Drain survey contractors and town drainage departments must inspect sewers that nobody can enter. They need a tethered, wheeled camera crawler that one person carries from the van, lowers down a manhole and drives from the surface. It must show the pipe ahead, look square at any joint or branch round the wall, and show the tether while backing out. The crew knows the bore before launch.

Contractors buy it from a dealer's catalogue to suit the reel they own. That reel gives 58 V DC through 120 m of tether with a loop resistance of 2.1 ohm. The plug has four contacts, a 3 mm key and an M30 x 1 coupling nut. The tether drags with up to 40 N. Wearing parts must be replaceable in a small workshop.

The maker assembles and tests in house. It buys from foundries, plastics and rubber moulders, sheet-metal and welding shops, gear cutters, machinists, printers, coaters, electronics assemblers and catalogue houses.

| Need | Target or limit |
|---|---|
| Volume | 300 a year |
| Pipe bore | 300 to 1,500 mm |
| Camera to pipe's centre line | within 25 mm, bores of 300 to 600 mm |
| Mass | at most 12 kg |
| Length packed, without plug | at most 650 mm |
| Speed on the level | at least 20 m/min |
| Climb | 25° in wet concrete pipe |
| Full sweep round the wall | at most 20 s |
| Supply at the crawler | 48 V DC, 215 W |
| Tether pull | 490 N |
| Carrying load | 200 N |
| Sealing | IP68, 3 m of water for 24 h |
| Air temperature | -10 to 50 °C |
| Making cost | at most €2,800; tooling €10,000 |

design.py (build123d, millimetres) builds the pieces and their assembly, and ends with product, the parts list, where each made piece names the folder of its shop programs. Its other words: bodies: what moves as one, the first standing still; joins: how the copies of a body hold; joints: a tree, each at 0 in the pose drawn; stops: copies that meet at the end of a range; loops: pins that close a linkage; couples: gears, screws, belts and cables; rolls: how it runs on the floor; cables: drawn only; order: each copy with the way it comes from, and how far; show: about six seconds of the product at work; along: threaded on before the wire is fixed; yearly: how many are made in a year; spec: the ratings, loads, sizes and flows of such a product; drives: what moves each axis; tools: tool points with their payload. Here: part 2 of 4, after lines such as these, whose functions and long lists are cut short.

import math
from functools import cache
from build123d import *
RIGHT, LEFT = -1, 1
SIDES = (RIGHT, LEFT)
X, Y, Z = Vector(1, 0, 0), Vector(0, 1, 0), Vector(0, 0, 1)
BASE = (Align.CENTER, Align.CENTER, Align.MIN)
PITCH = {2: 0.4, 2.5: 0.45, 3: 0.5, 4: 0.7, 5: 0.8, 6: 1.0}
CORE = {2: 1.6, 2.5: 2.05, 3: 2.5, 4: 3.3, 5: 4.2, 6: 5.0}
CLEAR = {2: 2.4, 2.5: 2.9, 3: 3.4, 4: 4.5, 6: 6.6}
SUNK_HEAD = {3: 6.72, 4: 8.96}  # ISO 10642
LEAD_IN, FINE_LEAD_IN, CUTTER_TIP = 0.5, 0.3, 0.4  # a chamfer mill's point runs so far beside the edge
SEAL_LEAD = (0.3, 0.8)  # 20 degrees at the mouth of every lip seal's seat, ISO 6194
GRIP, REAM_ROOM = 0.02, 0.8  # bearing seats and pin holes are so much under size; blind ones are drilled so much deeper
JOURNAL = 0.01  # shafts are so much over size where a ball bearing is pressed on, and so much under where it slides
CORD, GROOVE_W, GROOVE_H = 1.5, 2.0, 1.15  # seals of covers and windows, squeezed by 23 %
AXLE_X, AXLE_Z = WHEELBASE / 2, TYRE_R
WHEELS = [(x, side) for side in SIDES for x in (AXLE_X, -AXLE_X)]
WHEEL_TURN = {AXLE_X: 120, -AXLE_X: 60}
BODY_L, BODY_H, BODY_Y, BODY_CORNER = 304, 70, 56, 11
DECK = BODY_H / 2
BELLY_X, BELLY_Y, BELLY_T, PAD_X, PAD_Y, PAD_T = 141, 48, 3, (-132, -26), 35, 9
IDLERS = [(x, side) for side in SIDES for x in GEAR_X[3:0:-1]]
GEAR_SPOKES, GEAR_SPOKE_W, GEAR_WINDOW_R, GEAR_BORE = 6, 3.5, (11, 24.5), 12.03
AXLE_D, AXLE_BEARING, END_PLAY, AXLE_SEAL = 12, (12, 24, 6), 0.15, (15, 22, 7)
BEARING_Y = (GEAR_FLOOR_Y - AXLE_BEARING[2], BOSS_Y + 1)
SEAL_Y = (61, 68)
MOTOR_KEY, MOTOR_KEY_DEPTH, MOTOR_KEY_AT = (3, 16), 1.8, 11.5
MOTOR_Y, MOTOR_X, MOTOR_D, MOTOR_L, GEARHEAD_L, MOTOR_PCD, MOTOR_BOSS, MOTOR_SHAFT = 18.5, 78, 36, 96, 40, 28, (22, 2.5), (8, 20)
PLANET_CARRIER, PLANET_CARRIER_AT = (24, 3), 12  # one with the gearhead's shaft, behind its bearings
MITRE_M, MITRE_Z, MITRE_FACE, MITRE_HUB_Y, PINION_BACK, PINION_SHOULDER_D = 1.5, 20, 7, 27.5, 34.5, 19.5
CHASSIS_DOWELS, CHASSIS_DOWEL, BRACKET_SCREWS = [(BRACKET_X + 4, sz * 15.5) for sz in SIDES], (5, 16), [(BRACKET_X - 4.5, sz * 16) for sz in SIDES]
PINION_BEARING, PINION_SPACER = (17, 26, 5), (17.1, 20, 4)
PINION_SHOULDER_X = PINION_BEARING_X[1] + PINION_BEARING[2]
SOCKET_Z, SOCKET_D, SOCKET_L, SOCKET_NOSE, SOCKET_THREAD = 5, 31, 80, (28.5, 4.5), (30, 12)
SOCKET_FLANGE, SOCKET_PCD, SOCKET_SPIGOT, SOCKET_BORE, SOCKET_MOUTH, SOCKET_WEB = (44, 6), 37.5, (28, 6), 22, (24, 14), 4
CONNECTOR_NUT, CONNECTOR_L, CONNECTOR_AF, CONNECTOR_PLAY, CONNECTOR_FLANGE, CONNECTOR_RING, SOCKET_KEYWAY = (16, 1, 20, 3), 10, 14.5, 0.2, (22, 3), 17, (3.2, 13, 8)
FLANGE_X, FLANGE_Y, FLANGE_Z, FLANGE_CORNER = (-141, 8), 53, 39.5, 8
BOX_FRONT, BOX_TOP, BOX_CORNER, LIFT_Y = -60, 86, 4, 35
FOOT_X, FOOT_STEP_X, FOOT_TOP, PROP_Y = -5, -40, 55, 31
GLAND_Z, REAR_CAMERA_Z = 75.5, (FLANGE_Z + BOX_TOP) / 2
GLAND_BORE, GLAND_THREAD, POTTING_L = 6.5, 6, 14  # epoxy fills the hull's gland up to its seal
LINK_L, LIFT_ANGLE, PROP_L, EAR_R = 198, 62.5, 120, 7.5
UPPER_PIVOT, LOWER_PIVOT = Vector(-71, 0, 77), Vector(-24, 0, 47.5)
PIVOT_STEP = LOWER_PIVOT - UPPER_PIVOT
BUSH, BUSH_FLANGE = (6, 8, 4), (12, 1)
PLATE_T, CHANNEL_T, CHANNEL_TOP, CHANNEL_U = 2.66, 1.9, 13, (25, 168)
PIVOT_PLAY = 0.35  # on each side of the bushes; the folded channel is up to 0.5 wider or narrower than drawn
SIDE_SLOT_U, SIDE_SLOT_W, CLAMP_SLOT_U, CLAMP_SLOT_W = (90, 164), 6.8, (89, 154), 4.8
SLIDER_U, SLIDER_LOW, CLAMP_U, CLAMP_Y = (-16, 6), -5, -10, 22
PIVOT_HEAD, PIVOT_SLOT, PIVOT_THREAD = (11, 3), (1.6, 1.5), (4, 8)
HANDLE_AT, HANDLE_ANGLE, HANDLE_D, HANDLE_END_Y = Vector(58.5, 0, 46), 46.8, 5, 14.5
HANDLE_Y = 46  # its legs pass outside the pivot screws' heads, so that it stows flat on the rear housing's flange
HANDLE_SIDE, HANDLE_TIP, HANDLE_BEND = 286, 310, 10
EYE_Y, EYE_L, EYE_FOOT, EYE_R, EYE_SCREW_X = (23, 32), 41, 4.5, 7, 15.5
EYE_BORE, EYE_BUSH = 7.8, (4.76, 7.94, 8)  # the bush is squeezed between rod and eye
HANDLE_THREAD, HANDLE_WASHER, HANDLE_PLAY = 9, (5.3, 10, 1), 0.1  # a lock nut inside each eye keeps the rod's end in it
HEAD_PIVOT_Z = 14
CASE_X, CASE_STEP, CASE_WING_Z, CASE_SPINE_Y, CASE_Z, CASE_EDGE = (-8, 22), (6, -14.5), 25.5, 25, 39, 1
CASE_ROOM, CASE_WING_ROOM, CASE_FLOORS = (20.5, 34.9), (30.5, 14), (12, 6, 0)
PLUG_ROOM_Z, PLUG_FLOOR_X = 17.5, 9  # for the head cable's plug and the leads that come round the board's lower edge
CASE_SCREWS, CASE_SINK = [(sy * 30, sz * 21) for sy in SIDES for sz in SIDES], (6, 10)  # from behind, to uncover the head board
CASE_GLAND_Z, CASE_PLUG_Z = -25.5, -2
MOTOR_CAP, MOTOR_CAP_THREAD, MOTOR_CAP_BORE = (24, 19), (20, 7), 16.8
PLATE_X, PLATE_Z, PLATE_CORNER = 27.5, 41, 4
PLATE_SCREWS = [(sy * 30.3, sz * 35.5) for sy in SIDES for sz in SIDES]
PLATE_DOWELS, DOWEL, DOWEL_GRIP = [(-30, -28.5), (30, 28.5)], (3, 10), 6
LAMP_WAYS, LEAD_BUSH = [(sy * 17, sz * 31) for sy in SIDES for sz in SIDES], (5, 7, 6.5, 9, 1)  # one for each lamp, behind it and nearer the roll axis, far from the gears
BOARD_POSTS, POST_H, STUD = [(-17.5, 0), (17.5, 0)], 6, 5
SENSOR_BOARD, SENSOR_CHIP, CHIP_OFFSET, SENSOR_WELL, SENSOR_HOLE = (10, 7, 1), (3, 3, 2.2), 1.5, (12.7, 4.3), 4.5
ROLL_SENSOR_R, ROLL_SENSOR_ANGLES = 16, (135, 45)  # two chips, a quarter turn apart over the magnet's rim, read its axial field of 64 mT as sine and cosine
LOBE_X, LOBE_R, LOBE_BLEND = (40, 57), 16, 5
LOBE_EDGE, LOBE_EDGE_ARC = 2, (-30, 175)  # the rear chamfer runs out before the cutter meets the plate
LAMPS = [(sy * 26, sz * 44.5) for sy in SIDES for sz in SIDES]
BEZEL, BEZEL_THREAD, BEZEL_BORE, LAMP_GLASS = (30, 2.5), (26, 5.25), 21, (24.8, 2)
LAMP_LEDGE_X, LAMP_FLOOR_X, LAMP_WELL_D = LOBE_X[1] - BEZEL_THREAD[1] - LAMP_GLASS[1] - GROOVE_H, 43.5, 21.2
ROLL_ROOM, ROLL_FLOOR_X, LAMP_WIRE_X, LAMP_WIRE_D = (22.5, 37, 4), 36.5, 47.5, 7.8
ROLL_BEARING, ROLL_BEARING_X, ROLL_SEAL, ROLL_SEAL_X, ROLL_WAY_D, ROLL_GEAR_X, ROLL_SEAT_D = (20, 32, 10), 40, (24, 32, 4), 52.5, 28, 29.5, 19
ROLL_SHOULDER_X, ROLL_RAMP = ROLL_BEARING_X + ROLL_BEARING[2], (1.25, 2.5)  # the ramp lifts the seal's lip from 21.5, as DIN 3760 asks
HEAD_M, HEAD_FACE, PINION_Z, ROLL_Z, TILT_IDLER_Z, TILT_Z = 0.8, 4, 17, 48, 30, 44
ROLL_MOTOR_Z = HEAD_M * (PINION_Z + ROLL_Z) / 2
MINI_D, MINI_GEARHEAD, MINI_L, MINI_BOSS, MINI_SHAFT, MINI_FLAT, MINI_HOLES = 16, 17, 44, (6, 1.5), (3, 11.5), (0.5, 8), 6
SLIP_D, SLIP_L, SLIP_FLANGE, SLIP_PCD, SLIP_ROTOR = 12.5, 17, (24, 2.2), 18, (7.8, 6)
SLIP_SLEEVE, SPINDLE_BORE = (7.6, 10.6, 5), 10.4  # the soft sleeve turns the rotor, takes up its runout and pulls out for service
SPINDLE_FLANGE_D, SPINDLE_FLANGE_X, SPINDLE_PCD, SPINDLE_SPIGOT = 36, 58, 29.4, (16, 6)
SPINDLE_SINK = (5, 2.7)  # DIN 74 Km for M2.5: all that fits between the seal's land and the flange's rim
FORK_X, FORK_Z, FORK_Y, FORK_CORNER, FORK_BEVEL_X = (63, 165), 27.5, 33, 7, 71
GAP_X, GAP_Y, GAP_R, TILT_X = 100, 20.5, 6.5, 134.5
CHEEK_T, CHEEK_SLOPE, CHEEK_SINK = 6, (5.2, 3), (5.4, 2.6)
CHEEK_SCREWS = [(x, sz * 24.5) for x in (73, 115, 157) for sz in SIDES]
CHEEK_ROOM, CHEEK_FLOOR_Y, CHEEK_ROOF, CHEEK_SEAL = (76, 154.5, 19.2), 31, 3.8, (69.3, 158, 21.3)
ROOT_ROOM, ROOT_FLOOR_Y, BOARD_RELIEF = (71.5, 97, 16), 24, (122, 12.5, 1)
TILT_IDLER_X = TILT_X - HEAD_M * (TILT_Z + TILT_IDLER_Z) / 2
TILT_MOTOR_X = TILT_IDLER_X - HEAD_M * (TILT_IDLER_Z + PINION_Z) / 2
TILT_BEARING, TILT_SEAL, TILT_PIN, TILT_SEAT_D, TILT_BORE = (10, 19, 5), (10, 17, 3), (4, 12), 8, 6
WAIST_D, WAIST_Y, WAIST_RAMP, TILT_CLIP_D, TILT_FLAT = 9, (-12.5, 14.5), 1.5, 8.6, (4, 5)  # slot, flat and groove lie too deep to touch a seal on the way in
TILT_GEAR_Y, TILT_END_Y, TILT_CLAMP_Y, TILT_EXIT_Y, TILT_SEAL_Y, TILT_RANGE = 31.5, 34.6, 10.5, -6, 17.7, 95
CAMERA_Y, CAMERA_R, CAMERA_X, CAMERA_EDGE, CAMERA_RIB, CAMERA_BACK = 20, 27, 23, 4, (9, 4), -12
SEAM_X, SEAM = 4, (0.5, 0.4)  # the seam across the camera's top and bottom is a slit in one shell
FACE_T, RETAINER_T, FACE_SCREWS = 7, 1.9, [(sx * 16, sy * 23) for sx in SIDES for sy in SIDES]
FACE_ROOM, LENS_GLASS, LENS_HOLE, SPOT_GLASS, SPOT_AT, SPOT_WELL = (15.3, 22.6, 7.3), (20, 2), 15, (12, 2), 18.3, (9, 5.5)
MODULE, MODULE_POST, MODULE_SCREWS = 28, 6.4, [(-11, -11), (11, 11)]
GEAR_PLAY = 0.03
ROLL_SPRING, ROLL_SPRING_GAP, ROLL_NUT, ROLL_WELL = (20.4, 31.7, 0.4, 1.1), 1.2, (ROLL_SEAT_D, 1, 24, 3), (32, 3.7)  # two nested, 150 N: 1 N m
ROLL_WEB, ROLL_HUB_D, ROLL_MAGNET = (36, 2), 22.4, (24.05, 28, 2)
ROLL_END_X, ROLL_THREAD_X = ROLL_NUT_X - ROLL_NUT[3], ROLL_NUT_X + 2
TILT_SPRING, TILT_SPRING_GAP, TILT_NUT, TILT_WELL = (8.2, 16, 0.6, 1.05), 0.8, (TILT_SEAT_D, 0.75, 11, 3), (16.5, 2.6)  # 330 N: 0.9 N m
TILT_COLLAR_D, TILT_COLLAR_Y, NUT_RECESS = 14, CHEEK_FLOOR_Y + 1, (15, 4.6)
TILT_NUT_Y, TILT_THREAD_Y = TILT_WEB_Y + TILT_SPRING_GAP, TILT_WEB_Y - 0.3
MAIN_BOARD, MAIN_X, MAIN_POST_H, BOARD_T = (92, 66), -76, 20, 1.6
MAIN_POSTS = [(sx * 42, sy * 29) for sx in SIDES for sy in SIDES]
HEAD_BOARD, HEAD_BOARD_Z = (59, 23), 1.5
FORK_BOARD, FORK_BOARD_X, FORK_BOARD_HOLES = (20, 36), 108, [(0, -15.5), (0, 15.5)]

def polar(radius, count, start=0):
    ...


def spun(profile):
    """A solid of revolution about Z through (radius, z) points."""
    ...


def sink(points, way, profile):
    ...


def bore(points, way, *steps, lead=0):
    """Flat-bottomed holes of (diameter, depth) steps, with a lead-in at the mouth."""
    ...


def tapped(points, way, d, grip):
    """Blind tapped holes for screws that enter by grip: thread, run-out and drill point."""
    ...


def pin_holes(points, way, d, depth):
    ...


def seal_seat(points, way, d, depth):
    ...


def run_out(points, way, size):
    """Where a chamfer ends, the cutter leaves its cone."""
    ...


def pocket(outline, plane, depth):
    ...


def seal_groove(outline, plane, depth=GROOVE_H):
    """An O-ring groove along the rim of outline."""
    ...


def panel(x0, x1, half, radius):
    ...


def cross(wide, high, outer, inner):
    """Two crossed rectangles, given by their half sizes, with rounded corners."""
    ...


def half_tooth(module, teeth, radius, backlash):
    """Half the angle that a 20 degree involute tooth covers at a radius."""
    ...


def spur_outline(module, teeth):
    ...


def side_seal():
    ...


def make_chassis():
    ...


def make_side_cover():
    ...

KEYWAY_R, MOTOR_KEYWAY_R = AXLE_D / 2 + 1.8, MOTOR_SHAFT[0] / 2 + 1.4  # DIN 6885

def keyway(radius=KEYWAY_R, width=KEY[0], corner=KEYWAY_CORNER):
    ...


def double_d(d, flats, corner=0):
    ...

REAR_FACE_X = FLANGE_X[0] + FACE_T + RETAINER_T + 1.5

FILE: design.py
def make_slider():
    top = CHANNEL_TOP - CHANNEL_T
    with BuildPart() as slider:
        with Locations((SLIDER_U[0], 0, SLIDER_LOW)):
            Box(SLIDER_U[1] - SLIDER_U[0], 2 * PROP_Y, top - SLIDER_LOW, align=(Align.MIN, Align.CENTER, Align.MIN))
        chamfer(slider.edges().group_by(Axis.Z)[-1], LEAD_IN)
        bore([(CLAMP_U, side * CLAMP_Y, top) for side in SIDES], -Z, (4, top - SLIDER_LOW))
        for side in SIDES:
            tapped([(0, side * PROP_Y, 0)], -side * Y, *PIVOT_THREAD)
    return slider.part


def pivot_screw(bushes):
    (d, length), shoulder, r = PIVOT_THREAD, bushes * BUSH[2] + 2 * PIVOT_PLAY, BUSH[0] / 2 - 0.025
    head, top = PIVOT_HEAD[0] / 2, shoulder + PIVOT_HEAD[1]
    with BuildPart() as screw:
        with BuildSketch(Plane.XZ):
            Polygon((0, -length), (d / 2 - LEAD_IN, -length), (d / 2, LEAD_IN - length), (d / 2, -1.3), (d / 2 - LEAD_IN, -1.3), (d / 2 - LEAD_IN, 0), (r, 0),
                    (r, shoulder), (head, shoulder), (head, top - LEAD_IN), (head - LEAD_IN, top), (0, top), align=None)
        revolve(axis=Axis.Z)
        with Locations((0, 0, top)):
            Box(2 * PIVOT_HEAD[0], PIVOT_SLOT[0], 2 * PIVOT_SLOT[1], mode=Mode.SUBTRACT)
    return screw.part


def make_pivot_screw():
    return pivot_screw(1)


def make_long_pivot_screw():
    return pivot_screw(2)


HANDLE_PATH = [(0, -HANDLE_END_Y), (0, -HANDLE_Y), (HANDLE_SIDE, -HANDLE_Y), (HANDLE_TIP, 0), (HANDLE_SIDE, HANDLE_Y), (0, HANDLE_Y), (0, HANDLE_END_Y)]


def make_handle():
    with BuildPart() as handle:
        with BuildLine() as path:
            FilletPolyline(*HANDLE_PATH, radius=HANDLE_BEND)
        with BuildSketch(Plane.XZ.offset(HANDLE_END_Y)):
            Circle(HANDLE_D / 2)
        sweep(path=path.line)
    return handle.part


def make_handle_eye():
    low = DECK - HANDLE_AT.Z
    with BuildPart() as eye:
        with BuildSketch() as outline:
            with Locations((0, low)):
                Rectangle(EYE_L, EYE_FOOT, align=(Align.CENTER, Align.MIN))
                Rectangle(2 * EYE_R, -low, align=(Align.CENTER, Align.MIN))
            Circle(EYE_R)
            fillet([v for v in outline.vertices() if abs(abs(v.X) - EYE_R) + abs(v.Y - low - EYE_FOOT) < 0.01], 3.5)
        extrude(amount=EYE_Y[1] - EYE_Y[0])
        bore([(0, 0, 0)], Z, (EYE_BORE, EYE_Y[1] - EYE_Y[0]))
        bore([(sx * EYE_SCREW_X, low, (EYE_Y[1] - EYE_Y[0]) / 2) for sx in SIDES], Y, (CLEAR[4], EYE_FOOT))
    return eye.part


# ---- Head

def case_seal():
    return cross((CASE_WING_ROOM[0] + 1.8, CASE_WING_ROOM[1] + 1.8), (CASE_ROOM[0] + 1.8, CASE_ROOM[1] + 1.8), 5.3, 2.2)


def lamp_plate_seal():
    return panel(-ROLL_ROOM[0] - 1.8, ROLL_ROOM[0] + 1.8, ROLL_ROOM[1] + 1.8, ROLL_ROOM[2] + 1.8)


def make_head_carrier():
    back, front = CASE_X
    with BuildPart() as case:
        extrude(Plane.YZ.offset(back) * cross((LIFT_Y, CASE_WING_Z), (CASE_SPINE_Y, CASE_Z), 3, 5), amount=front - back, dir=X)
        with BuildSketch(Plane.YZ.offset(back)):  # step for the cable gland
            with Locations((0, CASE_STEP[1])):
                Rectangle(4 * LIFT_Y, CASE_Z, align=(Align.CENTER, Align.MAX))
        extrude(amount=CASE_STEP[0] - back, mode=Mode.SUBTRACT)
        chamfer(case.edges().group_by(Axis.X)[0], CASE_EDGE)
        # Rooms for cable, board and motor
        mouth = Plane.YZ.offset(front)
        pocket(cross(CASE_WING_ROOM, CASE_ROOM, 3.5, 4), mouth, CASE_FLOORS[0] - front)
        pocket(panel(-CASE_ROOM[0], CASE_ROOM[0], PLUG_ROOM_Z, 3.5), mouth, PLUG_FLOOR_X - front)
        pocket(Pos(0, HEAD_BOARD_Z) * panel(-CASE_WING_ROOM[0], CASE_WING_ROOM[0], CASE_WING_ROOM[1] - HEAD_BOARD_Z, 3.5), mouth, CASE_FLOORS[1] - front)
        pocket(Pos(0, 12) * panel(-CASE_ROOM[0], CASE_ROOM[0], CASE_ROOM[1] - 12, 5), mouth, CASE_FLOORS[2] - front)
        seal_groove(case_seal(), mouth, -GROOVE_H)
        bore([(back, y, z) for y, z in CASE_SCREWS], X, (CASE_SINK[0], CASE_SINK[1] - back), (CLEAR[3], front - back))
        bore([(back, 0, ROLL_MOTOR_Z)], X, (MOTOR_CAP_THREAD[0] + 0.9, 2), (MOTOR_CAP_THREAD[0], CASE_FLOORS[2] - back + 2), (MOTOR_CAP_THREAD[0] - 1, CASE_FLOORS[2] - back + 4), lead=0.3)
        bore([(back, 0, CASE_PLUG_Z)], X, (5, CASE_FLOORS[2] - back))
        bore([(CASE_STEP[0], 0, CASE_GLAND_Z)], X, (12, CASE_FLOORS[0] - CASE_STEP[0]))
        for side in SIDES:
            tapped([(0, side * LIFT_Y, HEAD_PIVOT_Z)], -side * Y, *PIVOT_THREAD)
    return case.part


def make_motor_cap():
    (d, length), (thread, grip) = MOTOR_CAP, MOTOR_CAP_THREAD
    with BuildPart() as cap:
        with BuildSketch(Plane.XZ) as section:
            Polygon((0, -grip), (thread / 2 - LEAD_IN, -grip), (thread / 2, LEAD_IN - grip), (thread / 2, -GROOVE_W), (thread / 2 - 0.7, -GROOVE_W), (thread / 2 - 0.7, 0),
                    (d / 2, 0), (d / 2, length), (0, length), align=None)
            fillet(section.vertices().group_by(Axis.Y)[-1].sort_by(Axis.X)[-1], 2)
        revolve(axis=Axis.Z)
        bore([(0, 0, -grip)], Z, (MOTOR_CAP_BORE, grip + length - 2))
    return cap.part


SLIP_SCREWS = polar(SLIP_PCD / 2, 3, 90)


def at_roll_sensors(radius):
    return [polar(radius, 1, angle)[0] for angle in ROLL_SENSOR_ANGLES]


def mini_motor_seat(centre, inward, across, depth):
    """Pilot bore and two sunk screw holes for a 16 mm gearmotor, whose face lies depth behind centre."""
    bore([centre], inward, (MINI_BOSS[0] + 0.1, depth))
    bore([Vector(centre) + side * MINI_HOLES * across for side in SIDES], inward, (4.2, depth - 3.2), (CLEAR[2], depth))


def make_middle_plate():
    back, thick = CASE_X[1], PLATE_X - CASE_X[1]
    with BuildPart() as plate:
        extrude(Plane.YZ.offset(back) * panel(-LIFT_Y, LIFT_Y, PLATE_Z, PLATE_CORNER), amount=thick, dir=X)
        chamfer(plate.edges().group_by(Axis.X)[0] + plate.edges().group_by(Axis.X)[-1], LEAD_IN)
        for places, d in (([(0, 0)], SLIP_D + 0.1), (SLIP_SCREWS + BOARD_POSTS, 2.5), (CASE_SCREWS, 3), (PLATE_SCREWS, CLEAR[3]), (PLATE_DOWELS, DOWEL[0] + 0.1),
                          (LAMP_WAYS, LEAD_BUSH[1]), (at_roll_sensors(ROLL_SENSOR_R - CHIP_OFFSET), SENSOR_HOLE)):
            bore([(back, y, z) for y, z in places], X, (d, thick))
        bore([(back, y, z) for y, z in at_roll_sensors(ROLL_SENSOR_R)], X, SENSOR_WELL)
        mini_motor_seat((PLATE_X, 0, ROLL_MOTOR_Z), -X, Y, thick)
    return plate.part


LAMP_WIRES = [(sy * (ROLL_ROOM[0] - ROLL_ROOM[2]), sz * (ROLL_ROOM[1] - ROLL_ROOM[2])) for sy in SIDES for sz in SIDES]
FRONT_PIVOT = PIVOT_STEP + HEAD_PIVOT_Z * Z


def lobe_arc(y, z):
    """From and to what angle about +X, counted from +Y, the lobe at y, z is chamfered."""
    ends = [a if y > 0 else 180 - a for a in LOBE_EDGE_ARC]
    return sorted(a if z > 0 else -a for a in ends)


def make_lamp_plate():
    back, front = LOBE_X
    with BuildPart() as plate:
        with BuildSketch(Plane.YZ.offset(back)) as outline:
            Rectangle(2 * LIFT_Y, 2 * PLATE_Z)
            with Locations(*LAMPS):
                Circle(LOBE_R)
            fillet([v for v in outline.vertices() if abs(abs(v.X) - LIFT_Y) < 0.01 or abs(abs(v.Y) - PLATE_Z) < 0.01], LOBE_BLEND)
        extrude(amount=front - back)
        chamfer(plate.edges().group_by(Axis.X)[-1], 1)
        for y, z in LAMPS:
            start, end = lobe_arc(y, z)
            radial, tip = Plane((back, y, z), Y.rotate(Axis.X, start), Z.rotate(Axis.X, start)), LOBE_R + CUTTER_TIP
            with BuildSketch(radial):
                Polygon((LOBE_R - LOBE_EDGE, 0), (tip, -LOBE_EDGE - CUTTER_TIP), (tip, 0), align=None)
            revolve(axis=Axis((back, y, z), X), revolution_arc=end - start, mode=Mode.SUBTRACT)
            run_out([Vector(back, y, z) + tip * Y.rotate(Axis.X, a) for a in (start, end)], X, LOBE_EDGE)
        extrude(Plane.YZ.offset(PLATE_X) * panel(-LIFT_Y, LIFT_Y, PLATE_Z, PLATE_CORNER), amount=back - PLATE_X, dir=X)
        # Gear room, bearing seat and seal seat of the roll axis
        rear = Plane.YZ.offset(PLATE_X)
        pocket(panel(-ROLL_ROOM[0], ROLL_ROOM[0], *ROLL_ROOM[1:]), rear, ROLL_FLOOR_X - PLATE_X)
        seal_groove(lamp_plate_seal(), rear)
        bore([(ROLL_FLOOR_X, 0, 0)], X, (ROLL_BEARING[1], ROLL_SHOULDER_X - ROLL_FLOOR_X), (ROLL_WAY_D, front - ROLL_FLOOR_X), lead=LEAD_IN)
        seal_seat([(front, 0, 0)], -X, ROLL_SEAL[1], front - ROLL_SEAL_X)
        bore([(ROLL_BEARING_X, 0, 0)], -X, (33.7, 1.3))  # DIN 472 groove
        bore([(PLATE_X, y, z) for y, z in LAMP_WIRES], X, (LAMP_WIRE_D, LAMP_WIRE_X - PLATE_X))
        tapped([(PLATE_X, y, z) for y, z in PLATE_SCREWS], X, 3, 4.5)
        pin_holes([(PLATE_X, y, z) for y, z in PLATE_DOWELS], X, DOWEL[0], DOWEL_GRIP)
        bore([(front, y, z) for y, z in LAMPS], -X, (BEZEL_THREAD[0], BEZEL_THREAD[1] + 1), (BEZEL_THREAD[0] - 1, front - LAMP_LEDGE_X), (LAMP_WELL_D, front - LAMP_FLOOR_X))
        for side in SIDES:
            tapped([FRONT_PIVOT + side * LIFT_Y * Y], -side * Y, *PIVOT_THREAD)
    return plate.part


def make_lamp_bezel():
    (d, high), (thread, grip) = BEZEL, BEZEL_THREAD
    with BuildPart() as bezel:
        with BuildSketch(Plane.XZ):
            Polygon((0, -grip), (thread / 2 - LEAD_IN, -grip), (thread / 2, LEAD_IN - grip), (thread / 2, -1.6), (thread / 2 - 0.7, -1.6), (thread / 2 - 0.7, 0),
                    (d / 2, 0), (d / 2, high - 1), (d / 2 - 1, high), (0, high), align=None)
        revolve(axis=Axis.Z)
        bore([(0, 0, high)], -Z, (BEZEL_BORE, high + grip), lead=1)
        with Locations((0, 0, high)):  # notches for the ring spanner
            Box(2 * d, 2.5, 2, mode=Mode.SUBTRACT)
    return bezel.part


SLEEVE_X = CASE_X[1] + SLIP_L + SLIP_ROTOR[1] - SLIP_SLEEVE[2]


def make_roll_spindle():
    seat, journal, land, spigot = ROLL_SEAT_D / 2, (ROLL_BEARING[0] + JOURNAL) / 2, ROLL_SEAL[0] / 2, SPINDLE_SPIGOT[0] / 2 - 0.02
    face, end = FORK_X[0], FORK_X[0] + SPINDLE_SPIGOT[1]
    with BuildPart() as spindle:
        with BuildSketch(Plane.XZ):
            Polygon((0, ROLL_END_X), (seat - LEAD_IN, ROLL_END_X), (seat, ROLL_END_X + LEAD_IN), (seat, ROLL_BEARING_X + 0.2), (journal, ROLL_BEARING_X + 0.7), (journal, ROLL_SHOULDER_X),
                    (land - ROLL_RAMP[0], ROLL_SHOULDER_X), (land, ROLL_SHOULDER_X + ROLL_RAMP[1]), (land, SPINDLE_FLANGE_X), (SPINDLE_FLANGE_D / 2, SPINDLE_FLANGE_X),
                    (SPINDLE_FLANGE_D / 2, face), (spigot, face), (spigot, face + 2), (spigot - GROOVE_H, face + 2), (spigot - GROOVE_H, face + 2 + GROOVE_W),
                    (spigot, face + 2 + GROOVE_W), (spigot, end - LEAD_IN), (spigot - LEAD_IN, end), (0, end), align=None)
        revolve(axis=Axis.Z)
        bore([(0, 0, ROLL_END_X)], Z, (SLIP_D + 0.7, SLEEVE_X - ROLL_END_X), lead=LEAD_IN)
        bore([(0, 0, SLEEVE_X)], Z, (SPINDLE_BORE, end - SLEEVE_X), lead=LEAD_IN)
        bore([(u, v, SPINDLE_FLANGE_X) for u, v in polar(SPINDLE_PCD / 2, 4, 45)], Z, SPINDLE_SINK, (CLEAR[2.5], face - SPINDLE_FLANGE_X))
    return spindle.part


def head_gear(teeth, hole, hub=None):
    with BuildPart() as gear:
        extrude(spur_outline(HEAD_M, teeth), amount=HEAD_FACE, dir=Z)
        if hub:
            with Locations((0, 0, HEAD_FACE)):
                Cylinder(hub[0] / 2, hub[1], align=BASE)
        bore([(0, 0, 0)], Z, (hole, HEAD_FACE + (hub[1] if hub else 0)))
    return gear.part


def make_roll_gear():
    with BuildPart() as gear:
        add(head_gear(ROLL_Z, ROLL_SEAT_D + GEAR_PLAY, (ROLL_HUB_D, ROLL_BEARING_X - ROLL_GEAR_X - HEAD_FACE)))  # the hub slips on the bearing's inner ring
        with Locations((0, 0, HEAD_FACE)):
            add(ring(ROLL_HUB_D, *ROLL_WEB))
        bore([(0, 0, 0)], Z, ROLL_WELL)
    return gear.part


def pinion_bore():
    """Slides on the motor's shaft, whose flat drives it."""
    r = MINI_SHAFT[0] / 2 + 0.015
    with BuildSketch() as hole:
        Circle(r)
        with Locations((r - MINI_FLAT[0], 0)):
            Rectangle(r, 2 * r, align=(Align.MIN, Align.CENTER), mode=Mode.SUBTRACT)
    return hole.sketch


def make_motor_pinion():
    with BuildPart() as pinion:
        extrude(spur_outline(HEAD_M, PINION_Z), amount=HEAD_FACE, dir=Z)
        pocket(pinion_bore(), Plane.XY, HEAD_FACE)
    return pinion.part


def make_tilt_idler():
    return head_gear(TILT_IDLER_Z, TILT_PIN[0] + GEAR_PLAY, (8, TILT_GEAR_Y - CHEEK_FLOOR_Y - 0.1))


def make_tilt_gear():
    with BuildPart() as gear:
        add(head_gear(TILT_Z, TILT_SEAT_D + GEAR_PLAY))
        bore([(0, 0, 0)], Z, TILT_WELL)
    return gear.part


def rear_bevel(y):
    """The wedge that bevels the rear corner of fork and cheek cover, whose outer face lies at y."""
    run = FORK_BEVEL_X - FORK_X[0] + 1
    return Face(Wire.make_polygon([(FORK_BEVEL_X, y), (FORK_BEVEL_X - run, y), (FORK_BEVEL_X - run, y - math.copysign(run, y))]))


def cheek_seal():
    return panel(*CHEEK_SEAL, 12)


TILT_BEARING_Y = CHEEK_FLOOR_Y - TILT_BEARING[2]


def make_fork():
    with BuildPart() as fork:
        extrude(Plane.XZ * panel(*FORK_X, FORK_Z, FORK_CORNER), amount=FORK_Y, both=True)
        under = Plane.XY.offset(-FORK_Z)
        pocket(panel(GAP_X, 2 * FORK_X[1], GAP_Y, GAP_R), under, 2 * FORK_Z)
        for side in SIDES:  # rooms and seats under the cheek covers
            cheek, inward = Plane.XZ.offset(-side * FORK_Y), -side * Y
            pocket(rear_bevel(side * (FORK_Y + CHEEK_T)), under, 2 * FORK_Z)
            pocket(panel(*CHEEK_ROOM, 12), cheek, side * (FORK_Y - CHEEK_FLOOR_Y))
            seal_groove(cheek_seal(), cheek, side * GROOVE_H)
            tapped([(x, side * FORK_Y, z) for x, z in CHEEK_SCREWS], inward, 2.5, 4.6)
            bore([(TILT_X, side * CHEEK_FLOOR_Y, 0)], inward, (TILT_BEARING[1] - GRIP, TILT_BEARING[2]), (TILT_SEAL[0] + 1, CHEEK_FLOOR_Y - GAP_Y), lead=LEAD_IN)
            seal_seat([(TILT_X, side * TILT_BEARING_Y, 0)], inward, TILT_SEAL[1], SEAL_LEAD[1] + TILT_SEAL[2])
        # The motor goes in from the right, where the wires run; the gears lie on the left
        right = Plane.XZ.offset(FORK_Y)
        pocket(panel(*ROOT_ROOM, GAP_R), right, -FORK_Y - ROOT_FLOOR_Y)
        pocket(panel(TILT_MOTOR_X, *BOARD_RELIEF[:2], 5), right, CHEEK_FLOOR_Y - BOARD_RELIEF[2] - FORK_Y)
        tapped([(FORK_BOARD_X + x, -CHEEK_FLOOR_Y, z) for x, z in FORK_BOARD_HOLES], Y, 2, 4.4)
        mini_motor_seat((TILT_MOTOR_X, CHEEK_FLOOR_Y, 0), -Y, Z, CHEEK_FLOOR_Y - ROOT_FLOOR_Y)
        pin_holes([(TILT_IDLER_X, CHEEK_FLOOR_Y, 0)], -Y, TILT_PIN[0], 7)
        bore([(FORK_X[0], 0, 0)], X, (SPINDLE_SPIGOT[0], ROOT_ROOM[0] - FORK_X[0] + 1), lead=LEAD_IN)
        tapped([(FORK_X[0], u, v) for u, v in polar(SPINDLE_PCD / 2, 4, 45)], X, 2.5, 3.7)
    return fork.part


CHEEK_REAR_X = FORK_BEVEL_X - CHEEK_T + 1


def make_cheek_cover():
    with BuildPart() as cover:
        with BuildSketch():
            add(panel(*FORK_X, FORK_Z, FORK_CORNER))
            with Locations((CHEEK_REAR_X, 0)):
                Rectangle(FORK_X[1], 4 * FORK_Z, align=(Align.MIN, Align.CENTER), mode=Mode.INTERSECT)
        extrude(amount=CHEEK_T)
        with BuildSketch(Plane.YZ):  # the long edges slope away
            half = [(FORK_Z, 0), (FORK_Z, CHEEK_T - CHEEK_SLOPE[1]), (FORK_Z - CHEEK_SLOPE[0], CHEEK_T)]
            Polygon(*half, *[(-y, z) for y, z in half[::-1]], align=None)
        extrude(amount=FORK_X[1], mode=Mode.INTERSECT)
        with BuildSketch(Plane.XZ):  # bevels at both ends
            Polygon((CHEEK_REAR_X, 0), (FORK_X[1], 0), (FORK_X[1], CHEEK_T - 2), (FORK_X[1] - 2, CHEEK_T), (FORK_BEVEL_X, CHEEK_T), (CHEEK_REAR_X, 1), align=None)
        extrude(amount=FORK_Z, both=True, mode=Mode.INTERSECT)
        pocket(panel(*CHEEK_ROOM, 12), Plane.XY, CHEEK_ROOF)
        bore([(TILT_X, 0, 0)], Z, NUT_RECESS)  # clears the clutch nut
        bore([(x, y, CHEEK_T) for x, y in CHEEK_SCREWS], -Z, CHEEK_SINK, (CLEAR[2.5], CHEEK_T))
    return cover.part


def make_tilt_shaft():
    """It slides in from the left, through bearings, seals and camera."""
    r, waist, seat, collar = (TILT_BEARING[0] - JOURNAL) / 2, WAIST_D / 2, TILT_SEAT_D / 2, TILT_COLLAR_D / 2
    clip, end = -CHEEK_FLOOR_Y, TILT_NUT_Y + TILT_NUT[3]
    with BuildPart() as shaft:
        with BuildSketch(Plane.XZ):
            Polygon((0, -TILT_END_Y), (waist - 0.3, -TILT_END_Y), (waist, 0.3 - TILT_END_Y), (waist, clip - 1.1), (TILT_CLIP_D / 2, clip - 1.1), (TILT_CLIP_D / 2, clip), (waist, clip),
                    (r, clip + WAIST_RAMP), (r, WAIST_Y[0] - WAIST_RAMP), (waist, WAIST_Y[0]), (waist, WAIST_Y[1]), (r, WAIST_Y[1] + WAIST_RAMP), (r, CHEEK_FLOOR_Y),
                    (collar, CHEEK_FLOOR_Y), (collar, TILT_COLLAR_Y), (seat, TILT_COLLAR_Y), (seat, end - 0.4), (seat - 0.4, end), (0, end), align=None)
        revolve(axis=Axis.Z)
        wires = TILT_END_Y + TILT_EXIT_Y + 6
        sink([(0, 0, -TILT_END_Y)], Z, [(TILT_BORE / 2 + 0.3, 0), (TILT_BORE / 2, 0.3), (TILT_BORE / 2, wires), (0, wires + 0.3 * TILT_BORE)])
        with BuildSketch(Plane.YZ):  # the wires leave into the camera
            with Locations((0, TILT_EXIT_Y)):
                SlotOverall(10, 4, rotation=90)
        extrude(amount=r, mode=Mode.SUBTRACT)
        with Locations((TILT_FLAT[0], 0, TILT_CLAMP_Y)):  # flat for the set screw
            Box(r, 2 * r, TILT_FLAT[1], align=(Align.MIN, Align.CENTER, Align.CENTER), mode=Mode.SUBTRACT)
    return shaft.part


@cache
def face_room(grow=0):
    """The opening behind a camera face; its corners are cut off to clear the screws."""
    with BuildSketch() as outline:
        Rectangle(2 * FACE_ROOM[0], 2 * FACE_ROOM[1])
        chamfer(outline.vertices(), FACE_ROOM[2])
        fillet(outline.vertices(), 5)
        if grow:
            offset(amount=grow)
    return outline.sketch

def make_camera_shell():
    with BuildPart() as shell:
        with BuildSketch(Plane.XZ):
            Circle(CAMERA_R)
            Rectangle(CAMERA_R, 2 * CAMERA_R, align=(Align.MIN, Align.CENTER))
            with Locations((CAMERA_X, 0)):
                Rectangle(CAMERA_R, 2 * CAMERA_R, align=(Align.MIN, Align.CENTER), mode=Mode.SUBTRACT)
        extrude(amount=CAMERA_Y, both=True)
        fillet([e for e in shell.edges() if abs(e.center().Y) > CAMERA_Y - 0.01 and e.center().X < CAMERA_X - 0.01], CAMERA_EDGE)
        with Locations(*[(SEAM_X, 0, side * CAMERA_R) for side in SIDES]):
            Box(SEAM[0], 2 * CAMERA_Y, 2 * SEAM[1], mode=Mode.SUBTRACT)
        # Room for module and wires; the rib beside it holds the set screw
        mouth = Plane.YZ.offset(CAMERA_X)
        pocket(face_room(), mouth, CAMERA_RIB[0] - CAMERA_X)
        pocket(panel(-FACE_ROOM[0], CAMERA_RIB[1], 14, 5), mouth, CAMERA_BACK - CAMERA_X)
        tapped([(CAMERA_X, y, z) for y, z in FACE_SCREWS], -X, 2.5, 3.1)
        for side in SIDES:
            bore([(0, side * CAMERA_Y, 0)], -side * Y, (TILT_BEARING[0] + 0.03, CAMERA_Y), lead=LEAD_IN)
            bore([(0, side * (TILT_SEAL_Y + 0.7), 0)], -side * Y, (TILT_BEARING[0] + 1.6, 1.4))
        bore([(CAMERA_RIB[0], TILT_CLAMP_Y, 0)], -X, (4, CAMERA_RIB[0]))
    return shell.part


SPOTS = [(0, side * SPOT_AT) for side in SIDES]


def make_camera_face():  # one at the front, one at the rear
    seat = LENS_GLASS[1] + GROOVE_H
    with BuildPart() as face:
        extrude(panel(-CAMERA_Y, CAMERA_Y, CAMERA_R, CAMERA_EDGE), amount=FACE_T)
        seal_groove(face_room(1.9), Plane.XY)
        bore([(0, 0, FACE_T)], -Z, (LENS_GLASS[0] + 0.2, seat), (LENS_HOLE, FACE_T))
        bore([(x, y, FACE_T) for x, y in SPOTS], -Z, (SPOT_GLASS[0] + 0.2, seat), SPOT_WELL)
        bore([(0, side * (SPOT_AT - 3.4), 0) for side in SIDES], Z, (2, FACE_T - SPOT_WELL[1]))  # the LEDs' adhesive also beds their leads here
        bore([(x, y, 0) for x, y in FACE_SCREWS], Z, (CLEAR[2.5], FACE_T))
        tapped([(x, y, 0) for x, y in MODULE_SCREWS], Z, 2, 4)
    return face.part


def make_window_retainer():
    with BuildPart() as retainer:
        extrude(panel(-CAMERA_Y, CAMERA_Y, CAMERA_R, CAMERA_EDGE), amount=RETAINER_T)
        for places, d in (([(0, 0)], LENS_GLASS[0] - 3), (SPOTS, SPOT_GLASS[0] - 2.5), (FACE_SCREWS, CLEAR[2.5])):
            bore([(x, y, 0) for x, y in places], Z, (d, RETAINER_T))
    return retainer.part


HEAD_BOARD_HOLES = [(y, z - HEAD_BOARD_Z) for y, z in BOARD_POSTS]


def make_main_board():
    with BuildPart() as board:
        extrude(panel(-MAIN_BOARD[0] / 2, MAIN_BOARD[0] / 2, MAIN_BOARD[1] / 2, 3), amount=BOARD_T)
        bore([(x, y, 0) for x, y in MAIN_POSTS], Z, (3.2, BOARD_T))
    return board.part


def make_head_board():
    with BuildPart() as board:
        extrude(panel(-HEAD_BOARD[0] / 2, HEAD_BOARD[0] / 2, HEAD_BOARD[1] / 2, 3), amount=BOARD_T)
        bore([(x, y, 0) for x, y in HEAD_BOARD_HOLES], Z, (2.7, BOARD_T))
    return board.part


def make_fork_board():
    with BuildPart() as board:
        extrude(panel(-FORK_BOARD[0] / 2, FORK_BOARD[0] / 2, FORK_BOARD[1] / 2, 3), amount=BOARD_T)
        bore([(x, y, 0) for x, y in FORK_BOARD_HOLES], Z, (2.2, BOARD_T))
    return board.part


# ---- Bought parts

HEADS = {"ISO4762": {2: (3.8, 2, 1.5), 2.5: (4.5, 2.5, 2), 3: (5.5, 3, 2.5), 4: (7, 4, 3)}, "ISO7380": {2.5: (4.7, 1.4, 1.5), 3: (5.7, 1.65, 2), 5: (8.5, 2, 3)},
         "ISO7045": {2.5: (5, 2.1, 0), 3: (5.6, 2.4, 0), 4: (8, 3.1, 0)}, "ISO10642": {3: (SUNK_HEAD[3], 0, 2), 4: (SUNK_HEAD[4], 0, 2.5)}, "ISO4017": {6: (11.5, 4, 10)}, "ISO4026": {4: (4, 0, 2)}}


@cache
def screw(standard, d, length):
    head, high, key = HEADS[standard][d]
    r, tip = head / 2, [(0, -length), (0.38 * d, -length), (d / 2, 0.12 * d - length)]
    crown = {"ISO4762": [(d / 2, 0), (r, 0), (r, 0.9 * high), (r - 0.1 * high, high)],
             "ISO7380": [(d / 2, 0), (r, 0), (r, 0.15 * high), (0.91 * r, 0.4 * high), (0.7 * r, 0.75 * high), (0.41 * r, high)],
             "ISO7045": [(d / 2, 0), (r, 0), (r, 0.45 * high), (0.85 * r, 0.76 * high), (0.57 * r, high)],
             "ISO10642": [(d / 2, d / 2 - r), (r, 0)], "ISO4026": [(r, 0)],
             "ISO4017": [(d / 2, 0), (key / 2, 0), (r + 0.05, 0.6), (r + 0.05, high - 0.6), (key / 2 - 0.1, high)]}[standard]
    with BuildPart() as part:
        add(spun([*tip, *crown, (0, high)]))
        with BuildSketch(Plane.XY.offset(high)):
            if standard == "ISO7045":
                Rectangle(0.55 * head, 0.13 * head)
                Rectangle(0.13 * head, 0.55 * head)
            elif standard == "ISO4017":
                Circle(head)
                RegularPolygon(key / 2, 6, major_radius=False, mode=Mode.SUBTRACT)
            else:
                RegularPolygon(key / 2, 6, major_radius=False)
        extrude(amount=-high if standard == "ISO4017" else -0.55 * (high or 2.4), mode=Mode.SUBTRACT)
    return part.part


@cache
def ring(inside, outside, length, edge=0):
    a, b = inside / 2, outside / 2
    return spun([(a, 0), (b - edge, 0), (b, edge), (b, length - edge), (b - edge, length), (a, length)] if edge else [(a, 0), (b, 0), (b, length), (a, length)])


def inner_ring(d, outside, width):
    return ring(d, d + 0.32 * (outside - d), width)


def outer_ring(d, outside, width):
    a, b, shield = d / 2 + 0.16 * (outside - d) + 0.1, outside / 2, outside / 2 - 0.16 * (outside - d)
    return spun([(a, 0.3), (shield, 0.3), (shield, 0), (b, 0), (b, width), (shield, width), (shield, width - 0.3), (a, width - 0.3)])


def lip_seal(d, outside, width):
    """The air side lies on z = 0; a dust lip there, and the sprung lip near the other face."""
    r, h = d / 2, (outside - d) / 2
    section = [(0.93, 0), (1, 0.1), (1, 0.9), (0.93, 1), (0.76, 1), (0.72, 0.28), (0.42, 0.28), (0.48, 0.85), (0.32, 0.95), (0, 0.72), (0.28, 0.28), (0, 0.1), (0, 0.04), (0.3, 0)]
    return spun([(r + a * h, b * width) for a, b in section])


@cache
def o_ring(inside, cord):
    return Solid.make_torus((inside + cord) / 2, cord / 2)


def laid_o_ring(outline):
    """An O-ring as it lies in the groove along outline, with the groove's floor at z = 0."""
    path = outline.face().outer_wire().moved(Location((0, 0, CORD / 2)))
    with BuildPart() as seal:
        with BuildSketch(Plane(path @ 0, z_dir=path % 0)):
            Circle(CORD / 2)
        sweep(path=path)
    return seal.part


def shaft_circlip(groove, thick, lug, width):
    inner = groove / 2
    with BuildPart() as clip:
        with BuildSketch():
            with Locations((0, 0.2 * width)):
                Circle(inner + 0.8 * width)
            Rectangle(8.4, inner + lug, align=(Align.CENTER, Align.MAX))
            Circle(inner + lug, mode=Mode.INTERSECT)
            Circle(inner, mode=Mode.SUBTRACT)
            Rectangle(2.4, 2 * groove, align=(Align.CENTER, Align.MAX), mode=Mode.SUBTRACT)
            with Locations((-2.7, -inner - 1.2), (2.7, -inner - 1.2)):
                Circle(0.75, mode=Mode.SUBTRACT)
        extrude(amount=thick)
    return clip.part


def bore_circlip(groove, thick, lug, width):
    outer = groove / 2
    with BuildPart() as clip:
        with BuildSketch():
            Circle(outer)
            with Locations((0, -0.2 * width)):
                Circle(outer - 0.8 * width, mode=Mode.SUBTRACT)
            with Locations((0, lug - outer)):
                Rectangle(17, lug, align=(Align.CENTER, Align.MAX))
            Circle(outer, mode=Mode.INTERSECT)
            Rectangle(6.6, groove, align=(Align.CENTER, Align.MAX), mode=Mode.SUBTRACT)
            with Locations((-5.8, 3.4 - outer), (5.8, 3.4 - outer)):
                Circle(1.25, mode=Mode.SUBTRACT)
        extrude(amount=thick)
    return clip.part


def disc_spring(inside, outside, thick, high):
    """Unloaded, standing on its outer edge."""
    return spun([(outside / 2, 0), (outside / 2, thick), (inside / 2, high), (inside / 2, high - thick)])


def round_nut(d, pitch, outside, thick):
    with BuildPart() as nut:
        Cylinder(outside / 2, thick, align=BASE)
        chamfer(nut.edges().group_by(Axis.Z)[-1], 0.3)
        bore([(0, 0, 0)], Z, (d, thick), lead=0.2 * pitch)
        with Locations((0, 0, thick)):  # slots for the peg spanner
            Box(outside, 0.6 * thick, 0.8 * thick, mode=Mode.SUBTRACT)
    return nut.part


def lock_nut():
    with BuildPart() as nut:
        add(spun([(2.5, 0), (4, 0), (4.7, 0.5), (4.7, 4.2), (4, 4.7), (3.75, 4.7), (3.75, 5.6), (3.2, 6.2), (2.5, 6.2)]))
        with BuildSketch():
            RegularPolygon(4, 6, major_radius=False)
        extrude(amount=6.2, mode=Mode.INTERSECT)
    return nut.part


def parallel_key(width, length):
    with BuildPart() as key:
        with BuildSketch():
            SlotOverall(length, width)
        extrude(amount=width)
        chamfer(key.faces().sort_by(Axis.Z)[0].edges() + key.faces().sort_by(Axis.Z)[-1].edges(), 0.2)
    return key.part


def flanged_bush(inside, outside, length, flange, thick):
    with BuildPart() as bush:
        with Locations((0, 0, thick - length)):
            Cylinder(outside / 2, length, align=BASE)
        chamfer(bush.edges().filter_by(GeomType.CIRCLE).sort_by(Axis.Z)[0], 0.5, 0.5 * math.tan(math.radians(30)), reference=bush.faces().filter_by(GeomType.CYLINDER)[0])
        Cylinder(flange / 2, thick, align=BASE)
        Cylinder(inside / 2, 3 * length, mode=Mode.SUBTRACT)
        rims = bush.edges().filter_by(GeomType.CIRCLE).group_by(Axis.Z)[-1].sort_by(SortBy.RADIUS)
        chamfer(rims[0], 0.3 * thick)
        fillet(rims[-1], 0.2 * thick)
    return bush.part


def standoff(d, length, flats, stud=STUD):
    undercut = 1.5 * PITCH[d]
    with BuildPart() as post:
        Cylinder(0.59 * flats, length, align=BASE)
        chamfer(post.edges().filter_by(GeomType.CIRCLE), 0.08 * flats)
        with BuildSketch():
            RegularPolygon(flats / 2, 6, major_radius=False, rotation=30)
        extrude(amount=length, mode=Mode.INTERSECT)
        bore([(0, 0, length)], -Z, (d, min(6, length - 1)))
        with Locations((0, 0, -stud)):
            Cylinder(d / 2 - 0.65 * PITCH[d], stud, align=BASE)
            Cylinder(d / 2, stud - undercut, align=BASE)
        chamfer(post.edges().group_by(Axis.Z)[0], 0.6 * PITCH[d])
    return post.part


def thumb_screw():
    with BuildPart() as knob:
        add(spun([(0, -10), (1.6, -10), (2, -9.6), (2, 0), (4, 0), (4, 6), (7.6, 6), (8, 6.4), (8, 9.1), (7.6, 9.5), (0, 9.5)]))
        with Locations((0, 0, 7.75)), PolarLocations(8, 46):
            Box(0.6, 0.6, 3.5, rotation=(0, 0, 45), mode=Mode.SUBTRACT)
    return knob.part


def cable_gland():
    with BuildPart() as gland:
        add(spun([(0, -GLAND_THREAD), (5.3, -GLAND_THREAD), (6, 0.7 - GLAND_THREAD), (6, 0), (5.8, 0), (5.8, 12), (6.7, 12), (6.7, 14.5), (6, 17.3), (4.5, 19), (0, 19)]))
        for z, high in ((0, 4.6), (5.6, 6.6)):
            with BuildSketch(Plane.XY.offset(z)):
                RegularPolygon(7, 6, major_radius=False)
            extrude(amount=high)
        bore([(0, 0, -GLAND_THREAD)], Z, (GLAND_BORE, GLAND_THREAD + 19))
    return gland.part


def fill_valve():
    with BuildPart() as valve:
        add(spun([(0, -6), (2.5, -6), (2.5, 3), (3, 3), (3, 9.5), (2.5, 10), (0, 10)]))
        with BuildSketch():
            RegularPolygon(4, 6, major_radius=False)
        extrude(amount=3)
    return valve.part


def socket_insert():
    flange, thick = CONNECTOR_FLANGE
    with BuildPart() as insert:
        add(spun([(0, 0), (flange / 2, 0), (flange / 2, thick), (7, thick), (7, 11), (0, 11)]))
        extrude(double_d(CONNECTOR_NUT[0], CONNECTOR_AF), amount=CONNECTOR_L, dir=-Z)
        add(ring(CONNECTOR_RING + CORD - GROOVE_W, CONNECTOR_RING + CORD + GROOVE_W, GROOVE_H), mode=Mode.SUBTRACT)
        bore([(u, v, 11) for u, v in polar(3.5, 4, 45)], -Z, (1.6, 8))
        bore([(0, 7, 11)], -Z, (2.5, 8))  # keyway
    return insert.part


def pull_dowel():
    """Its tapped end lies on z = 0; a flat lets the air out of a blind hole."""
    d, length = CHASSIS_DOWEL
    with BuildPart() as dowel:
        add(ring(0, d, length, 0.5))
        bore([(0, 0, 0)], Z, (3, 5), (CORE[3], 7))
        with Locations((d / 2, 0, 0)):
            Box(0.2, d, length, align=BASE, mode=Mode.SUBTRACT)
    return dowel.part


def mitre_gear(hub_d, back, hole):
    """A straight mitre gear with its apex at the origin and its hub toward -z."""
    cone, slant = MITRE_M * MITRE_Z / 2 * math.sqrt(2), math.sqrt(0.5)
    toe, root = 1 - MITRE_FACE / cone, -1.25 * MITRE_M

    def at(rise, across=0, size=1):
        return Vector((cone + rise) * slant, across, (rise - cone) * slant) * size

    rises = [-0.75 * MITRE_M, 0, 0.5 * MITRE_M, MITRE_M]
    flank = [(rise, (cone + rise) * half_tooth(MITRE_M, 2 * cone / MITRE_M, cone + rise, 0.15)) for rise in rises]
    flank.insert(0, (root - 0.3, flank[0][1]))
    ends = [Wire.make_polygon([at(rise, -w, size) for rise, w in flank] + [at(rise, w, size) for rise, w in flank[::-1]]) for size in (0.999, toe + 0.001)]
    heel, nose = at(root - 0.5), at(root - 0.5, size=toe)
    with BuildPart() as gear:
        add(spun([(hole / 2, -back), (hub_d / 2, -back), (hub_d / 2, heel.Z), (heel.X, heel.Z), (at(root).X, at(root).Z),
                  (at(root, size=toe).X, at(root, size=toe).Z), (nose.X, nose.Z), (hole / 2, nose.Z)]))
        with PolarLocations(0, MITRE_Z):
            add(Solid.make_loft(ends, ruled=True))
    return gear.part


def axle_mitre():
    back, front = BEARING_Y[0] - MOTOR_Y, MITRE_HUB_Y - MOTOR_Y
    with BuildPart() as gear:
        add(mitre_gear(18, back, GEAR_BORE))
        with Locations((0, 0, -back)):
            add(ring(GEAR_BORE, 18, back - front))
        pocket(keyway(corner=0.16), Plane.XY, -back)
    return gear.part


def motor_mitre():
    hole, shoulder = MOTOR_SHAFT[0] + 0.05, AXLE_X - PINION_SHOULDER_X
    with BuildPart() as gear:
        add(mitre_gear(PINION_SHOULDER_D, shoulder, hole))
        with Locations((0, 0, -PINION_BACK)):
            add(ring(hole, PINION_BEARING[0] + JOURNAL, PINION_BACK - shoulder))
        chamfer(gear.edges().group_by(Axis.Z)[0], LEAD_IN)
        pocket(keyway(MOTOR_KEYWAY_R, MOTOR_KEY[0], 0.16), Plane.XY, -PINION_BACK)
    return gear.part


def drive_motor():
    r = MOTOR_D / 2
    with BuildPart() as motor:
        add(spun([(0, -MOTOR_L), (r - 1, -MOTOR_L), (r - 0.1, 1 - MOTOR_L), (r - 0.1, -GEARHEAD_L - 1), (r - 0.6, -GEARHEAD_L - 1), (r - 0.6, -GEARHEAD_L), (r, -GEARHEAD_L),
                  (r, 0), (MOTOR_BOSS[0] / 2, 0), (MOTOR_BOSS[0] / 2, MOTOR_BOSS[1]), (0, MOTOR_BOSS[1])]))
        bore([(0, 0, MOTOR_BOSS[1])], -Z, (MOTOR_SHAFT[0] + 0.06, MOTOR_BOSS[1] + PLANET_CARRIER_AT - 0.05),
             (PLANET_CARRIER[0] + 0.2, MOTOR_BOSS[1] + PLANET_CARRIER_AT + PLANET_CARRIER[1] + 0.05))
        bore([(u, v, 0) for u, v in polar(MOTOR_PCD / 2, 4, 45)], -Z, (3, 7))
    return motor.part


def motor_shaft(d, length, inside):
    return spun([(0, -inside), (d / 2, -inside), (d / 2, length - 0.3), (d / 2 - 0.3, length), (0, length)])


def keyed_shaft():
    with BuildPart() as shaft:
        add(motor_shaft(*MOTOR_SHAFT, PLANET_CARRIER_AT))
        with Locations((0, 0, -PLANET_CARRIER_AT)):
            Cylinder(PLANET_CARRIER[0] / 2, PLANET_CARRIER[1], align=(Align.CENTER, Align.CENTER, Align.MAX))
        with BuildSketch(Plane.YZ.offset(MOTOR_SHAFT[0] / 2 - MOTOR_KEY_DEPTH)):
            with Locations((0, MOTOR_KEY_AT)):
                SlotOverall(MOTOR_KEY[1], MOTOR_KEY[0], rotation=90)
        extrude(amount=MOTOR_KEY[0], mode=Mode.SUBTRACT)
    return shaft.part


def flatted_shaft():
    d, length = MINI_SHAFT
    with BuildPart() as shaft:
        add(motor_shaft(d, length, 6))
        with Locations((d / 2, 0, length)):
            Box(2 * MINI_FLAT[0], d, 2 * MINI_FLAT[1], mode=Mode.SUBTRACT)
    return shaft.part


def mini_motor():
    with BuildPart() as motor:
        with BuildSketch(Plane.XY.offset(-MINI_L)):
            Circle(7.7)
            Rectangle(MINI_D, 12, mode=Mode.INTERSECT)
        extrude(amount=MINI_L - MINI_GEARHEAD)
        add(spun([(0, -MINI_GEARHEAD), (MINI_D / 2, -MINI_GEARHEAD), (MINI_D / 2, 0), (MINI_BOSS[0] / 2, 0), (MINI_BOSS[0] / 2, MINI_BOSS[1]), (0, MINI_BOSS[1])]))
        bore([(0, 0, MINI_BOSS[1])], -Z, (MINI_SHAFT[0] + 0.06, MINI_BOSS[1] + 6))
        bore([(side * MINI_HOLES, 0, 0) for side in SIDES], -Z, (2, 3.5))
    return motor.part


def slip_ring_body():
    (flange, thick), r = SLIP_FLANGE, SLIP_D / 2
    with BuildPart() as body:
        add(spun([(0, -thick), (flange / 2, -thick), (flange / 2, 0), (r, 0), (r, SLIP_L), (0, SLIP_L)]))
        bore([(0, 0, SLIP_L)], -Z, (SLIP_ROTOR[0] + 0.1, SLIP_L - 1))
        bore([(u, v, 0) for u, v in SLIP_SCREWS], -Z, (2.8, thick))
    return body.part


def camera_module():
    with BuildPart() as module:
        with Locations((0, 0, -MODULE_POST - BOARD_T)):
            Box(MODULE, MODULE, BOARD_T, align=BASE)
            Box(14, 14, 2, align=(Align.CENTER, Align.CENTER, Align.MAX))
            Box(16, 16, BOARD_T + 4, align=BASE)
        with Locations((0, 0, -MODULE_POST)):
            Cylinder(7, MODULE_POST + 3.5, align=BASE)  # lens in an M12 x 0.5 mount
            with Locations(*MODULE_SCREWS):
                Cylinder(2, MODULE_POST, align=BASE)
        sink([(0, 0, 3.5)], -Z, [(5, 0), (3, 1.2)])
        bore([(x, y, 0) for x, y in MODULE_SCREWS], -Z, (2.2, MODULE_POST + BOARD_T))
    return module.part


def flood_led():
    return spun([(0, 0), (10, 0), (10, 1.6), (6, 1.6), (10.4, 5.2), (9.8, 5.2), (4.6, 1.8), (2.8, 1.8), (2.6, 3), (1.5, 3.9), (0, 4.2)])


def spot_led():
    with BuildPart() as led:
        add(spun([(0, 0), (4.3, 0), (4.3, 1.2), (1.8, 1.2), (1.6, 2.2), (0.9, 2.8), (0, 3)]))
        bore([(0, -3.4, 0)], Z, (2.2, 2))
    return led.part


def potted_module(size, holes):
    with BuildPart() as module:
        Box(*size, align=BASE)
        with Locations(*[(x, y, 5) for x, y in holes]):
            Box(9, 10, size[2], align=BASE, mode=Mode.SUBTRACT)
        bore([(x, y, 0) for x, y in holes], Z, (3.2, 5))
    return module.part


def sensor_module():
    with BuildPart() as sensor:
        Box(*SENSOR_BOARD, align=BASE)
        with Locations((0, -CHIP_OFFSET, 0)):
            Box(*SENSOR_CHIP, align=BASE)
    return sensor.part


# ---- Where things stand

def frame(origin, way, x_dir=None):
    return Plane(origin=origin, x_dir=x_dir, z_dir=way).location


def spots(points, way):
    return [frame(p, way) for p in points]


def slider_place(angle):
    """How far up the upper link the stays hold the slider at that lift angle."""
    along = Vector(math.cos(math.radians(angle)), 0, math.sin(math.radians(angle)))
    return PIVOT_STEP.dot(along) + math.sqrt(PROP_L ** 2 - PIVOT_STEP.cross(along).length ** 2)


def lift_angle(place):
    step = PIVOT_STEP.length
    return math.degrees(math.acos((place ** 2 + step ** 2 - PROP_L ** 2) / (2 * place * step)) + math.atan2(PIVOT_STEP.Z, PIVOT_STEP.X))


def handle_stop(x, z):
    """How far the handle swings forward until its legs lie on the edge at x, z."""
    to = Vector(x, 0, z) - HANDLE_AT
    return round(90 + math.degrees(math.atan2(to.X, to.Z) - math.copysign(math.asin(HANDLE_D / 2 / to.length), to.X)) - HANDLE_ANGLE, 2)


ALONG = Vector(math.cos(math.radians(LIFT_ANGLE)), 0, math.sin(math.radians(LIFT_ANGLE)))
ACROSS = Vector(-ALONG.Z, 0, ALONG.X)
SLIDER_AT = slider_place(LIFT_ANGLE)
LIFT_TOP = lift_angle(CLAMP_SLOT_U[0] - CLAMP_U - (CLAMP_SLOT_W - 4) / 2)
HANDLE_RANGE = [handle_stop(FLANGE_X[0], FLANGE_Z), handle_stop(BODY_L / 2 - BODY_CORNER, DECK)]
UP = AXLE_Z * Z
FOOT_PINS = [UPPER_PIVOT + UP, LOWER_PIVOT + UP]
HEAD_PINS = [p + LINK_L * ALONG for p in FOOT_PINS]
SLIDER_PIN = FOOT_PINS[0] + SLIDER_AT * ALONG
PROP_WAY = (SLIDER_PIN - FOOT_PINS[1]).normalized()
HANDLE_WAY = Vector(-math.cos(math.radians(HANDLE_ANGLE)), 0, math.sin(math.radians(HANDLE_ANGLE)))
HEAD_AT = HEAD_PINS[0] - HEAD_PIVOT_Z * Z
TILT_AT = HEAD_AT + TILT_X * X

BODY, HEAD, CAMERA = Pos(UP), Pos(HEAD_AT), Pos(TILT_AT)
BELLY = Pos(0, 0, AXLE_Z - DECK)
MAIN = BELLY * Pos(MAIN_X, 0, PAD_T + MAIN_POST_H)
UPPER = frame(FOOT_PINS[0], ACROSS, ALONG)
SLIDER = UPPER * Pos(SLIDER_AT, 0, 0)
SOCKET = frame((-BODY_L / 2, 0, AXLE_Z + SOCKET_Z), -X, Y)
CONNECTOR = SOCKET * Pos(0, 0, SOCKET_L - SOCKET_MOUTH[1])
GLANDS = [BODY * frame((BOX_FRONT, 0, GLAND_Z), X, Z), HEAD * frame((CASE_STEP[0], 0, CASE_GLAND_Z), -X, Z)]
AXLES = [frame((x, 0, AXLE_Z), side * Y, X) for x, side in WHEELS]
RIMS = [axle_at * Rot(0, 0, WHEEL_TURN[x]) for axle_at, (x, _) in zip(AXLES, WHEELS)]
IDLER_AT = [frame((x, 0, AXLE_Z), side * Y, X) for x, side in IDLERS]
COVERS = [frame((0, side * BODY_Y, AXLE_Z), side * Y, X) for side in SIDES]
MOTORS = [frame((MOTOR_X, side * MOTOR_Y, AXLE_Z), X, Z) for side in SIDES]
MOTOR_SHAFTS = [m * Rot(0, 0, 180 / MITRE_Z) for m in MOTORS]
APEXES = [m * Pos(0, 0, AXLE_X - MOTOR_X) for m in MOTOR_SHAFTS]
EYES = [frame(HANDLE_AT + UP + (side * sum(EYE_Y) + EYE_Y[1] - EYE_Y[0]) / 2 * Y, -Y, X) for side in SIDES]
ROLL = HEAD * frame((0, 0, 0), X, Y)
ROLL_SENSOR_X = CASE_X[1] + SENSOR_WELL[1] - SENSOR_BOARD[2]
MINI_MOTORS = [HEAD * frame((CASE_X[1], 0, ROLL_MOTOR_Z), X, Y), HEAD * frame((TILT_MOTOR_X, ROOT_FLOOR_Y, 0), Y, Z)]
TILT_GEARS = [HEAD * frame((x, y + HEAD_FACE, 0), -Y, -X) for x, y in ((TILT_X, TILT_COLLAR_Y), (TILT_IDLER_X, TILT_GEAR_Y), (TILT_MOTOR_X, TILT_GEAR_Y))]
TRUNNIONS = [CAMERA * frame((0, 0, 0), side * Y, X) for side in SIDES]
CHEEKS = [HEAD * frame((0, side * FORK_Y, 0), side * Y, X) for side in SIDES]
FACES = [CAMERA * frame((CAMERA_X, 0, 0), X, Y), BODY * frame((REAR_FACE_X, 0, REAR_CAMERA_Z), -X, Z)]
SPOT_PLACES = [face * Pos(x, y, 0) * Rot(0, 0, 0 if y > 0 else 180) for face in FACES for x, y in SPOTS]
LAMP_PLACES = [ROLL * Pos(y, z, 0) for y, z in LAMPS]
HEAD_PCB = HEAD * frame((CASE_X[1] - POST_H, 0, HEAD_BOARD_Z), -X, -Y)
FORK_PCB = HEAD * frame((FORK_BOARD_X, -CHEEK_FLOOR_Y, 0), -Y, X)
HANDLE_ENDS = [frame(HANDLE_AT + UP + side * (EYE_Y[0] - HANDLE_PLAY) * Y, -side * Y, X) for side in SIDES]
LINK_PINS = [frame(p + side * LIFT_Y * Y, side * Y, ALONG) for p in (FOOT_PINS[0], *HEAD_PINS) for side in SIDES]
PROP_PINS = [frame(p + side * PROP_Y * Y, side * Y, X) for p in (FOOT_PINS[1], SLIDER_PIN) for side in SIDES]


def up(z):
    return Pos(0, 0, z)


def flipped(z):
    return Pos(0, 0, z) * Rot(180, 0, 0)


def copies(shape, places):
    return [place * shape for place in places]


SEAL_PLACES = [flipped(SEAL_Y[0] + AXLE_SEAL[2]), up(SEAL_Y[1])]  # the inner lip holds the gas in, the outer one the water out
# The head holds no gas: the potting in the hull's gland parts the two rooms. The sprung lips of its three seals face the water, whose pressure closes them.


def flat_pair(foot, way, y):
    return [frame(foot + (side * y + (PLATE_T if side == LEFT else 0)) * Y, -Y, way) for side in SIDES]


if __name__ == "__main__":
    axle_inner, axle_outer, seat = inner_ring(*AXLE_BEARING), outer_ring(*AXLE_BEARING), FACE_T - LENS_GLASS[1]
    assembly = Compound(children=[
        BODY * make_chassis(),  # Chassis-1
        *copies(make_side_cover(), COVERS),  # Side cover
        *copies(laid_o_ring(side_seal()), [c * up(-GROOVE_H) for c in COVERS]),  # Side seal
